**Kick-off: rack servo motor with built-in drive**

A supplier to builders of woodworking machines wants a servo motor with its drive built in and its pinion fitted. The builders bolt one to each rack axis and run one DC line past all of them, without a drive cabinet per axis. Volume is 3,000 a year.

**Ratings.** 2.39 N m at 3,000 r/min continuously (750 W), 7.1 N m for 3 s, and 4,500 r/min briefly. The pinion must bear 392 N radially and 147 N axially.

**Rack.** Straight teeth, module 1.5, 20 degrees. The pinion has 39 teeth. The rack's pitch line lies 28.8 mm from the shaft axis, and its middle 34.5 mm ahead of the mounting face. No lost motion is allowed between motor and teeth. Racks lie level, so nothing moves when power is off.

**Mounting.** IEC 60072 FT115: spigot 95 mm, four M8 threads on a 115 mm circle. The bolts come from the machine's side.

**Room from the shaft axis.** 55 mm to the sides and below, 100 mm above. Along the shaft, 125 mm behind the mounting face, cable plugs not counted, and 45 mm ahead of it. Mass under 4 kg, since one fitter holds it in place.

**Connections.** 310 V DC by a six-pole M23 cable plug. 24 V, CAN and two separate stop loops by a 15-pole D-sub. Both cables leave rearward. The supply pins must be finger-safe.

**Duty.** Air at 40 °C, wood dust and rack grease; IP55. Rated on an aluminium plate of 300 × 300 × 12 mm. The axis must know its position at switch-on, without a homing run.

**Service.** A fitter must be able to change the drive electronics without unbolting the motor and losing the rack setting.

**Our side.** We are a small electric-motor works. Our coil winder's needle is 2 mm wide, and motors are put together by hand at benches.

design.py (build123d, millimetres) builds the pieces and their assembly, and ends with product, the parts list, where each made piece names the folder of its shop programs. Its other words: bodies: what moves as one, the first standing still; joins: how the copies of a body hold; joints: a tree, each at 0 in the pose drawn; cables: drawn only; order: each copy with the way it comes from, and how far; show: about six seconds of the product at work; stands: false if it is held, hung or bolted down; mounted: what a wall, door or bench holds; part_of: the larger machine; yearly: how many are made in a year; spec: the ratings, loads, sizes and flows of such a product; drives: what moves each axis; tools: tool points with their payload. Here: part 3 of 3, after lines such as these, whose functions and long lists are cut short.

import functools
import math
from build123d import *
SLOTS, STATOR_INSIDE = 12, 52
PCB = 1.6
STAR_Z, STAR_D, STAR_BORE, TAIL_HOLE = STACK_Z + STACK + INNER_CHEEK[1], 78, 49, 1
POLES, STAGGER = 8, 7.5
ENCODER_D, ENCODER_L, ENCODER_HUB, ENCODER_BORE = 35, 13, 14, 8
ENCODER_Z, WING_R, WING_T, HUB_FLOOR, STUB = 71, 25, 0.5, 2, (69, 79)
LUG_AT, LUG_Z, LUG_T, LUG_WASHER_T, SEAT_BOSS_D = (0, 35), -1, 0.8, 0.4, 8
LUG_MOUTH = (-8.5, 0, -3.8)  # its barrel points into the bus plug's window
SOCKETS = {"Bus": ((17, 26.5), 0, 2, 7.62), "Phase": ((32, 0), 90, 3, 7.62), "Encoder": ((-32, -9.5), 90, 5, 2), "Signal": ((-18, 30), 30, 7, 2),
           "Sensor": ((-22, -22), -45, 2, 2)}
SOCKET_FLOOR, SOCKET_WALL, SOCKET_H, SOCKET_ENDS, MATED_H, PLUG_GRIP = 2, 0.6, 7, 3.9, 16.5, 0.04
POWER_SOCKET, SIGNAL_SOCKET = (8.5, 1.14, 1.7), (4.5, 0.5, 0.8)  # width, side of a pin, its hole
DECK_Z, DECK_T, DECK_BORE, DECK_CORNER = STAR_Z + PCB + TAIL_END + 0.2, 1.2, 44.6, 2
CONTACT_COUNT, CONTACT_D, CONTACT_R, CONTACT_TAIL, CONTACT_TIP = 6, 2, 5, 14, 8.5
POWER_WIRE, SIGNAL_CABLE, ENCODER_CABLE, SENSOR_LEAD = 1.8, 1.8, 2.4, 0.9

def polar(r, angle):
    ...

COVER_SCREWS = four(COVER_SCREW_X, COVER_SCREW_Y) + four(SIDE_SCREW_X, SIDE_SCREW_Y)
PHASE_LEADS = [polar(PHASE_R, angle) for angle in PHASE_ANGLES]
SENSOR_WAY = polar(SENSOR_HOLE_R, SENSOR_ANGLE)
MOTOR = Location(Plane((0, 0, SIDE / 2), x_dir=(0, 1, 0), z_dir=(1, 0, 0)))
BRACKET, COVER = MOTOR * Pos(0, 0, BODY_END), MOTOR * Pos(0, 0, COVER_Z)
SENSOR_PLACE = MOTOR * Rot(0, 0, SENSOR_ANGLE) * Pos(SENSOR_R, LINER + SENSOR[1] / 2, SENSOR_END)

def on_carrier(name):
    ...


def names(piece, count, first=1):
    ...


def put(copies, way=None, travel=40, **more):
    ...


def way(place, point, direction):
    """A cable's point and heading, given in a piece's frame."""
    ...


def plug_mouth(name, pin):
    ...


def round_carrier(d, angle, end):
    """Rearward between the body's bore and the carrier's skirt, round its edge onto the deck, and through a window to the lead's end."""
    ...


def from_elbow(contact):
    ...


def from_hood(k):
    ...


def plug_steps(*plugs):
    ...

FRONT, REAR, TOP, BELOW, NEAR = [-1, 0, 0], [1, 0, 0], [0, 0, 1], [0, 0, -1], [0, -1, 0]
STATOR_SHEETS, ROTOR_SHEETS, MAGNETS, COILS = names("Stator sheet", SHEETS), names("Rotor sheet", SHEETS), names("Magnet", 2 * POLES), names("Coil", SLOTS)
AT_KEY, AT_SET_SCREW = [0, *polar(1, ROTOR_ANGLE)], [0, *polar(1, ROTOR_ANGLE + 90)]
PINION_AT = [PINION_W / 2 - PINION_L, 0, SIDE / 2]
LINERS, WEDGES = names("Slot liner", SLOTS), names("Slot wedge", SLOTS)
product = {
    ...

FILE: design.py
    # Rails: 310 V DC bus, 3 A rated and 9 A peak, by the M23 elbow and two AWG 18 wires to J1. Both poles are fused on the board, behind the cabinet's 10 A gR fuses;
    #   the machine's rectifier charges the bus and takes the braking energy. A bleeder brings the finger-safe pins under 60 V in 2.2 s once the plug is pulled.
    #   24 V 0.1 A control supply from the machine by the D-sub to J4, fused; from it a step-down module's 5 V for the bus side of the CAN transceiver,
    #   and 15 V 70 mA through reinforced insulation for the gate drivers, for 5 V 100 mA to the encoder and for 3.3 V 45 mA to the controller.
    # Motor: 3.5 A rms rated, 11.8 A (16.7 A crest) for 3 s, from the power module by J2, three AWG 18 wires and the connection board.
    #   The controller limits current and its duration; the module trips by itself on a short circuit, and stays off long enough for the controller to stop its pulses.
    # Heat: about 95 W at rated load. On the rating plate, aluminium 300 x 300 x 12, in air of 40 C, the frame reaches 80 to 90 C; all parts of the drive bear 105 C or more.
    #   The controller reads the winding sensor by its lead and J5, and a thermistor on the module, and lowers the current from 140 C and 95 C.
    # Encoder: 5 V, select, clock and data by its own cable to J3. It is absolute, so the drive knows poles and position at switch-on.
    # Stop: two 24 V loops come by the D-sub to J4. One shuts the power module down, the other cuts its gate supply; the controller can only read them.
    # Earth: from the elbow to the lug on the bracket, on through bare joint faces to body and cover, and two screws outside. There is no brake and no fan.
    "cables": [
        {"d": POWER_WIRE, "finish": "red plastic", "through": [*from_elbow(2), *round_carrier(POWER_WIRE, 119, plug_mouth("Bus", 2))]},
        {"d": POWER_WIRE, "finish": "black plastic", "through": [*from_elbow(1), *round_carrier(POWER_WIRE, 115.5, plug_mouth("Bus", 1))]},
        {"d": POWER_WIRE, "finish": "#9ac028 plastic", "through": [*from_elbow(0), *round_carrier(POWER_WIRE, 112, way(BRACKET * Pos(*LUG_AT, LUG_Z), LUG_MOUTH, (0, 0, 1)))]},
        *[{"d": POWER_WIRE, "finish": finish, "through": [way(MOTOR, (*at, STAR_Z + PCB), (0, 0, 1)), plug_mouth("Phase", 3 - k)]}
          for k, (at, finish) in enumerate(zip(PHASE_LEADS, ("red plastic", "white plastic", "blue plastic")))],
        {"d": SENSOR_LEAD, "finish": "white plastic", "through": [way(SENSOR_PLACE, (0, 0, 0), (0, 0, 1)), way(MOTOR, (*SENSOR_WAY, STAR_Z + 1), (0, 0, 1)),
                                                                  way(MOTOR, (*SENSOR_WAY, DECK_Z), (0, 0, 1)), plug_mouth("Sensor", 1.5)]},
        {"d": ENCODER_CABLE, "finish": "grey plastic", "through": [way(MOTOR, (*polar(ENCODER_D / 2, -20), ENCODER_Z + 6), (*polar(1, -20), 0)),
                                                                   way(on_carrier("Encoder"), (0, SOCKET_WALL - SIGNAL_SOCKET[0] / 2, MATED_H - 4), (0, 1, 0))]},  # five cores
        *[{"d": SIGNAL_CABLE, "finish": finish, "through": [*from_hood(k), *round_carrier(SIGNAL_CABLE, 48 + 5 * k, plug_mouth("Signal", 2 + 2 * k))]}
          for k, finish in enumerate(("green plastic", "yellow plastic", "brown plastic"))],  # CAN, stop loops, control supply: each has its cores in a 600 V jacket
    ],
    "order": [
        put("Body-1"),
        {"group": "stator", "steps": [
            put(STATOR_SHEETS[0]), *[put(sheet, REAR, 5) for sheet in STATOR_SHEETS[1:]], put(LINERS, REAR, 45),
            put(names("Insulator", SLOTS), FRONT, 20), put(names("Insulator", SLOTS, SLOTS + 1), REAR, 20),
            put(COILS, in_place="wound"), put(WEDGES, REAR, 45), put("Winding sensor-1", REAR, 25), put("Connection board-1", REAR, 10)]},
        put("@stator", REAR, 70), put("Stator screw-1", BELOW, 15),
        {"group": "flange", "steps": [put("Front flange-1"), put("Front O-ring-1", REAR, 10)]},
        {"group": "seal carrier", "steps": [put("Cup ring-1"), put("Lip seal-1", REAR, 12), put("Nose O-ring-1", REAR, 10)]},
        {"group": "rotor", "steps": [
            put("Shaft-1"), *[put(sheet, REAR, 60) for sheet in ROTOR_SHEETS],
            put(MAGNETS[:POLES], FRONT, 70), put(MAGNETS[POLES:], REAR, 50), put("Rotor band-1", in_place="wound"),
            put(["Rear bearing inner ring-1", "Rear bearing outer ring-1"], REAR, 30), put("Holding plate-1", FRONT, 70),
            put(["Front bearing inner ring-1", "Front bearing outer ring-1"], FRONT, 65),
            # Two guide rods in the holding plate lead the flange and the cup ring on, and then give way to the plate screws
            put("@flange", FRONT, 70), put("Shim-1", FRONT, 55), put("@seal carrier", FRONT, 55),
            put(names("Ring screw", 4), FRONT, 15), put(names("Plate screw", 2), FRONT, 25),
            # The warm pinion goes on while the shaft's rear shoulder stands on an anvil, so that no force passes through the bearings
            put("Key-1", AT_KEY, 10), put("Pinion-1", FRONT, 50), put("Set screw-1", AT_SET_SCREW, 25)]},
        put("@rotor", FRONT, 90),
        # The outlets' leads are threaded in while the rear is open; their crimped contacts then click into the plugs
        put(names("Outlet gasket", 2), TOP, 10),
        put("Hood bush-1", TOP, 15), put("Hood base-1", TOP, 15), put("Wire bush-1", TOP, 15), put(names("Hood base screw", 4), TOP, 20), put("Hood O-ring-1", TOP, 15),
        {"group": "hood", "steps": [put("Hood-1"), put("D-sub seal-1", REAR, 5), put("D-sub plug-1", REAR, 15), put(names("Jack post", 2), REAR, 15)]},
        put("@hood", TOP, 20), put("Hood washer-1", REAR, 5), put("Hood screw-1", REAR, 15),
        put("Elbow bush-1", TOP, 15), put("Elbow base-1", TOP, 30), put(names("Elbow screw", 4), TOP, 50),
        {"group": "elbow lid", "steps": [put("Elbow lid-1"), put("Elbow insert-1", REAR, 25), put(names("Contact", CONTACT_COUNT), REAR, 30)]},
        put("Elbow seal-1", TOP, 40), put("@elbow lid", TOP, 40), put(names("Lid screw", 2), TOP, 15),
        put("Lead carrier-1", REAR, 30), *plug_steps("Bus", "Phase", "Signal", "Sensor"),
        {"group": "bracket", "steps": [put("Rear bracket-1"), put("Rear O-ring-1", FRONT, 20), put("Wave spring-1", FRONT, 20)]},
        put("@bracket", REAR, 40),
        put(names("Tie seal", 4), REAR, 25), put(names("Tie screw", 4), REAR, 95),
        put(["Encoder case-1", "Encoder hub-1"], REAR, 30),
        put(["Encoder screw-1", *names("Wing screw", 2)], REAR, 30), *plug_steps("Encoder"),
        put("Earth lug-1", REAR, 30), put("Lug washer-1", REAR, 30), put("Lug screw-1", REAR, 30),
        {"group": "board", "steps": [put("Drive board-1"), put("Power module-1", REAR, 10), put([f"{name} socket-1" for name in SOCKETS], FRONT, 10)]},
        {"group": "drive", "steps": [put("Finned cover-1"), put(names("Guide pin", 2), FRONT, 10), put("@board", FRONT, 25),
                                     put([*names("Module screw", 2), *names("Board screw", 4)], FRONT, 25)]},
        put("Cover gasket-1", REAR, 10), put("@drive", REAR, 40), put(names("Cover screw", len(COVER_SCREWS)), REAR, 25),
        put(names("Earth pad", 2), TOP, 10), put(names("Tooth washer", 2), TOP, 10), put(names("Earth screw", 2), TOP, 15),
        put("Tape-1", in_place="wound"),
        put(["Warning label-1", "Test label-1"], TOP, 5), put("Rating label-1", path=[[0, 0, 3], [30, 0, 0]]), put("Serial label-1", NEAR, 5),
        put("Heat label-1", NEAR, 5), put("Heat label-2", [0, 1, 0], 5),
    ],
    "show": [{"move": {"shaft": 360}, "seconds": 2}, {"move": {"shaft": 90}, "seconds": 1}, {"move": {"shaft": 810}, "seconds": 2}, {"move": {"shaft": 0}, "seconds": 1.5}],
    "spec": {
        "size": [152.5, 100, 140],
        "grams": 3500,
        "volts": 310, "watts": 750, "ip": 55,
        "mates": [["Front flange-1", "PCD 115"]],
        "loads": [{"on": "Pinion-1", "newtons": 392, "way": [0, 0, -1], "at": PINION_AT}, {"on": "Pinion-1", "newtons": 147, "way": [1, 0, 0], "at": PINION_AT},
                  {"joint": "shaft", "newton_metres": 7.1}],
    },
}
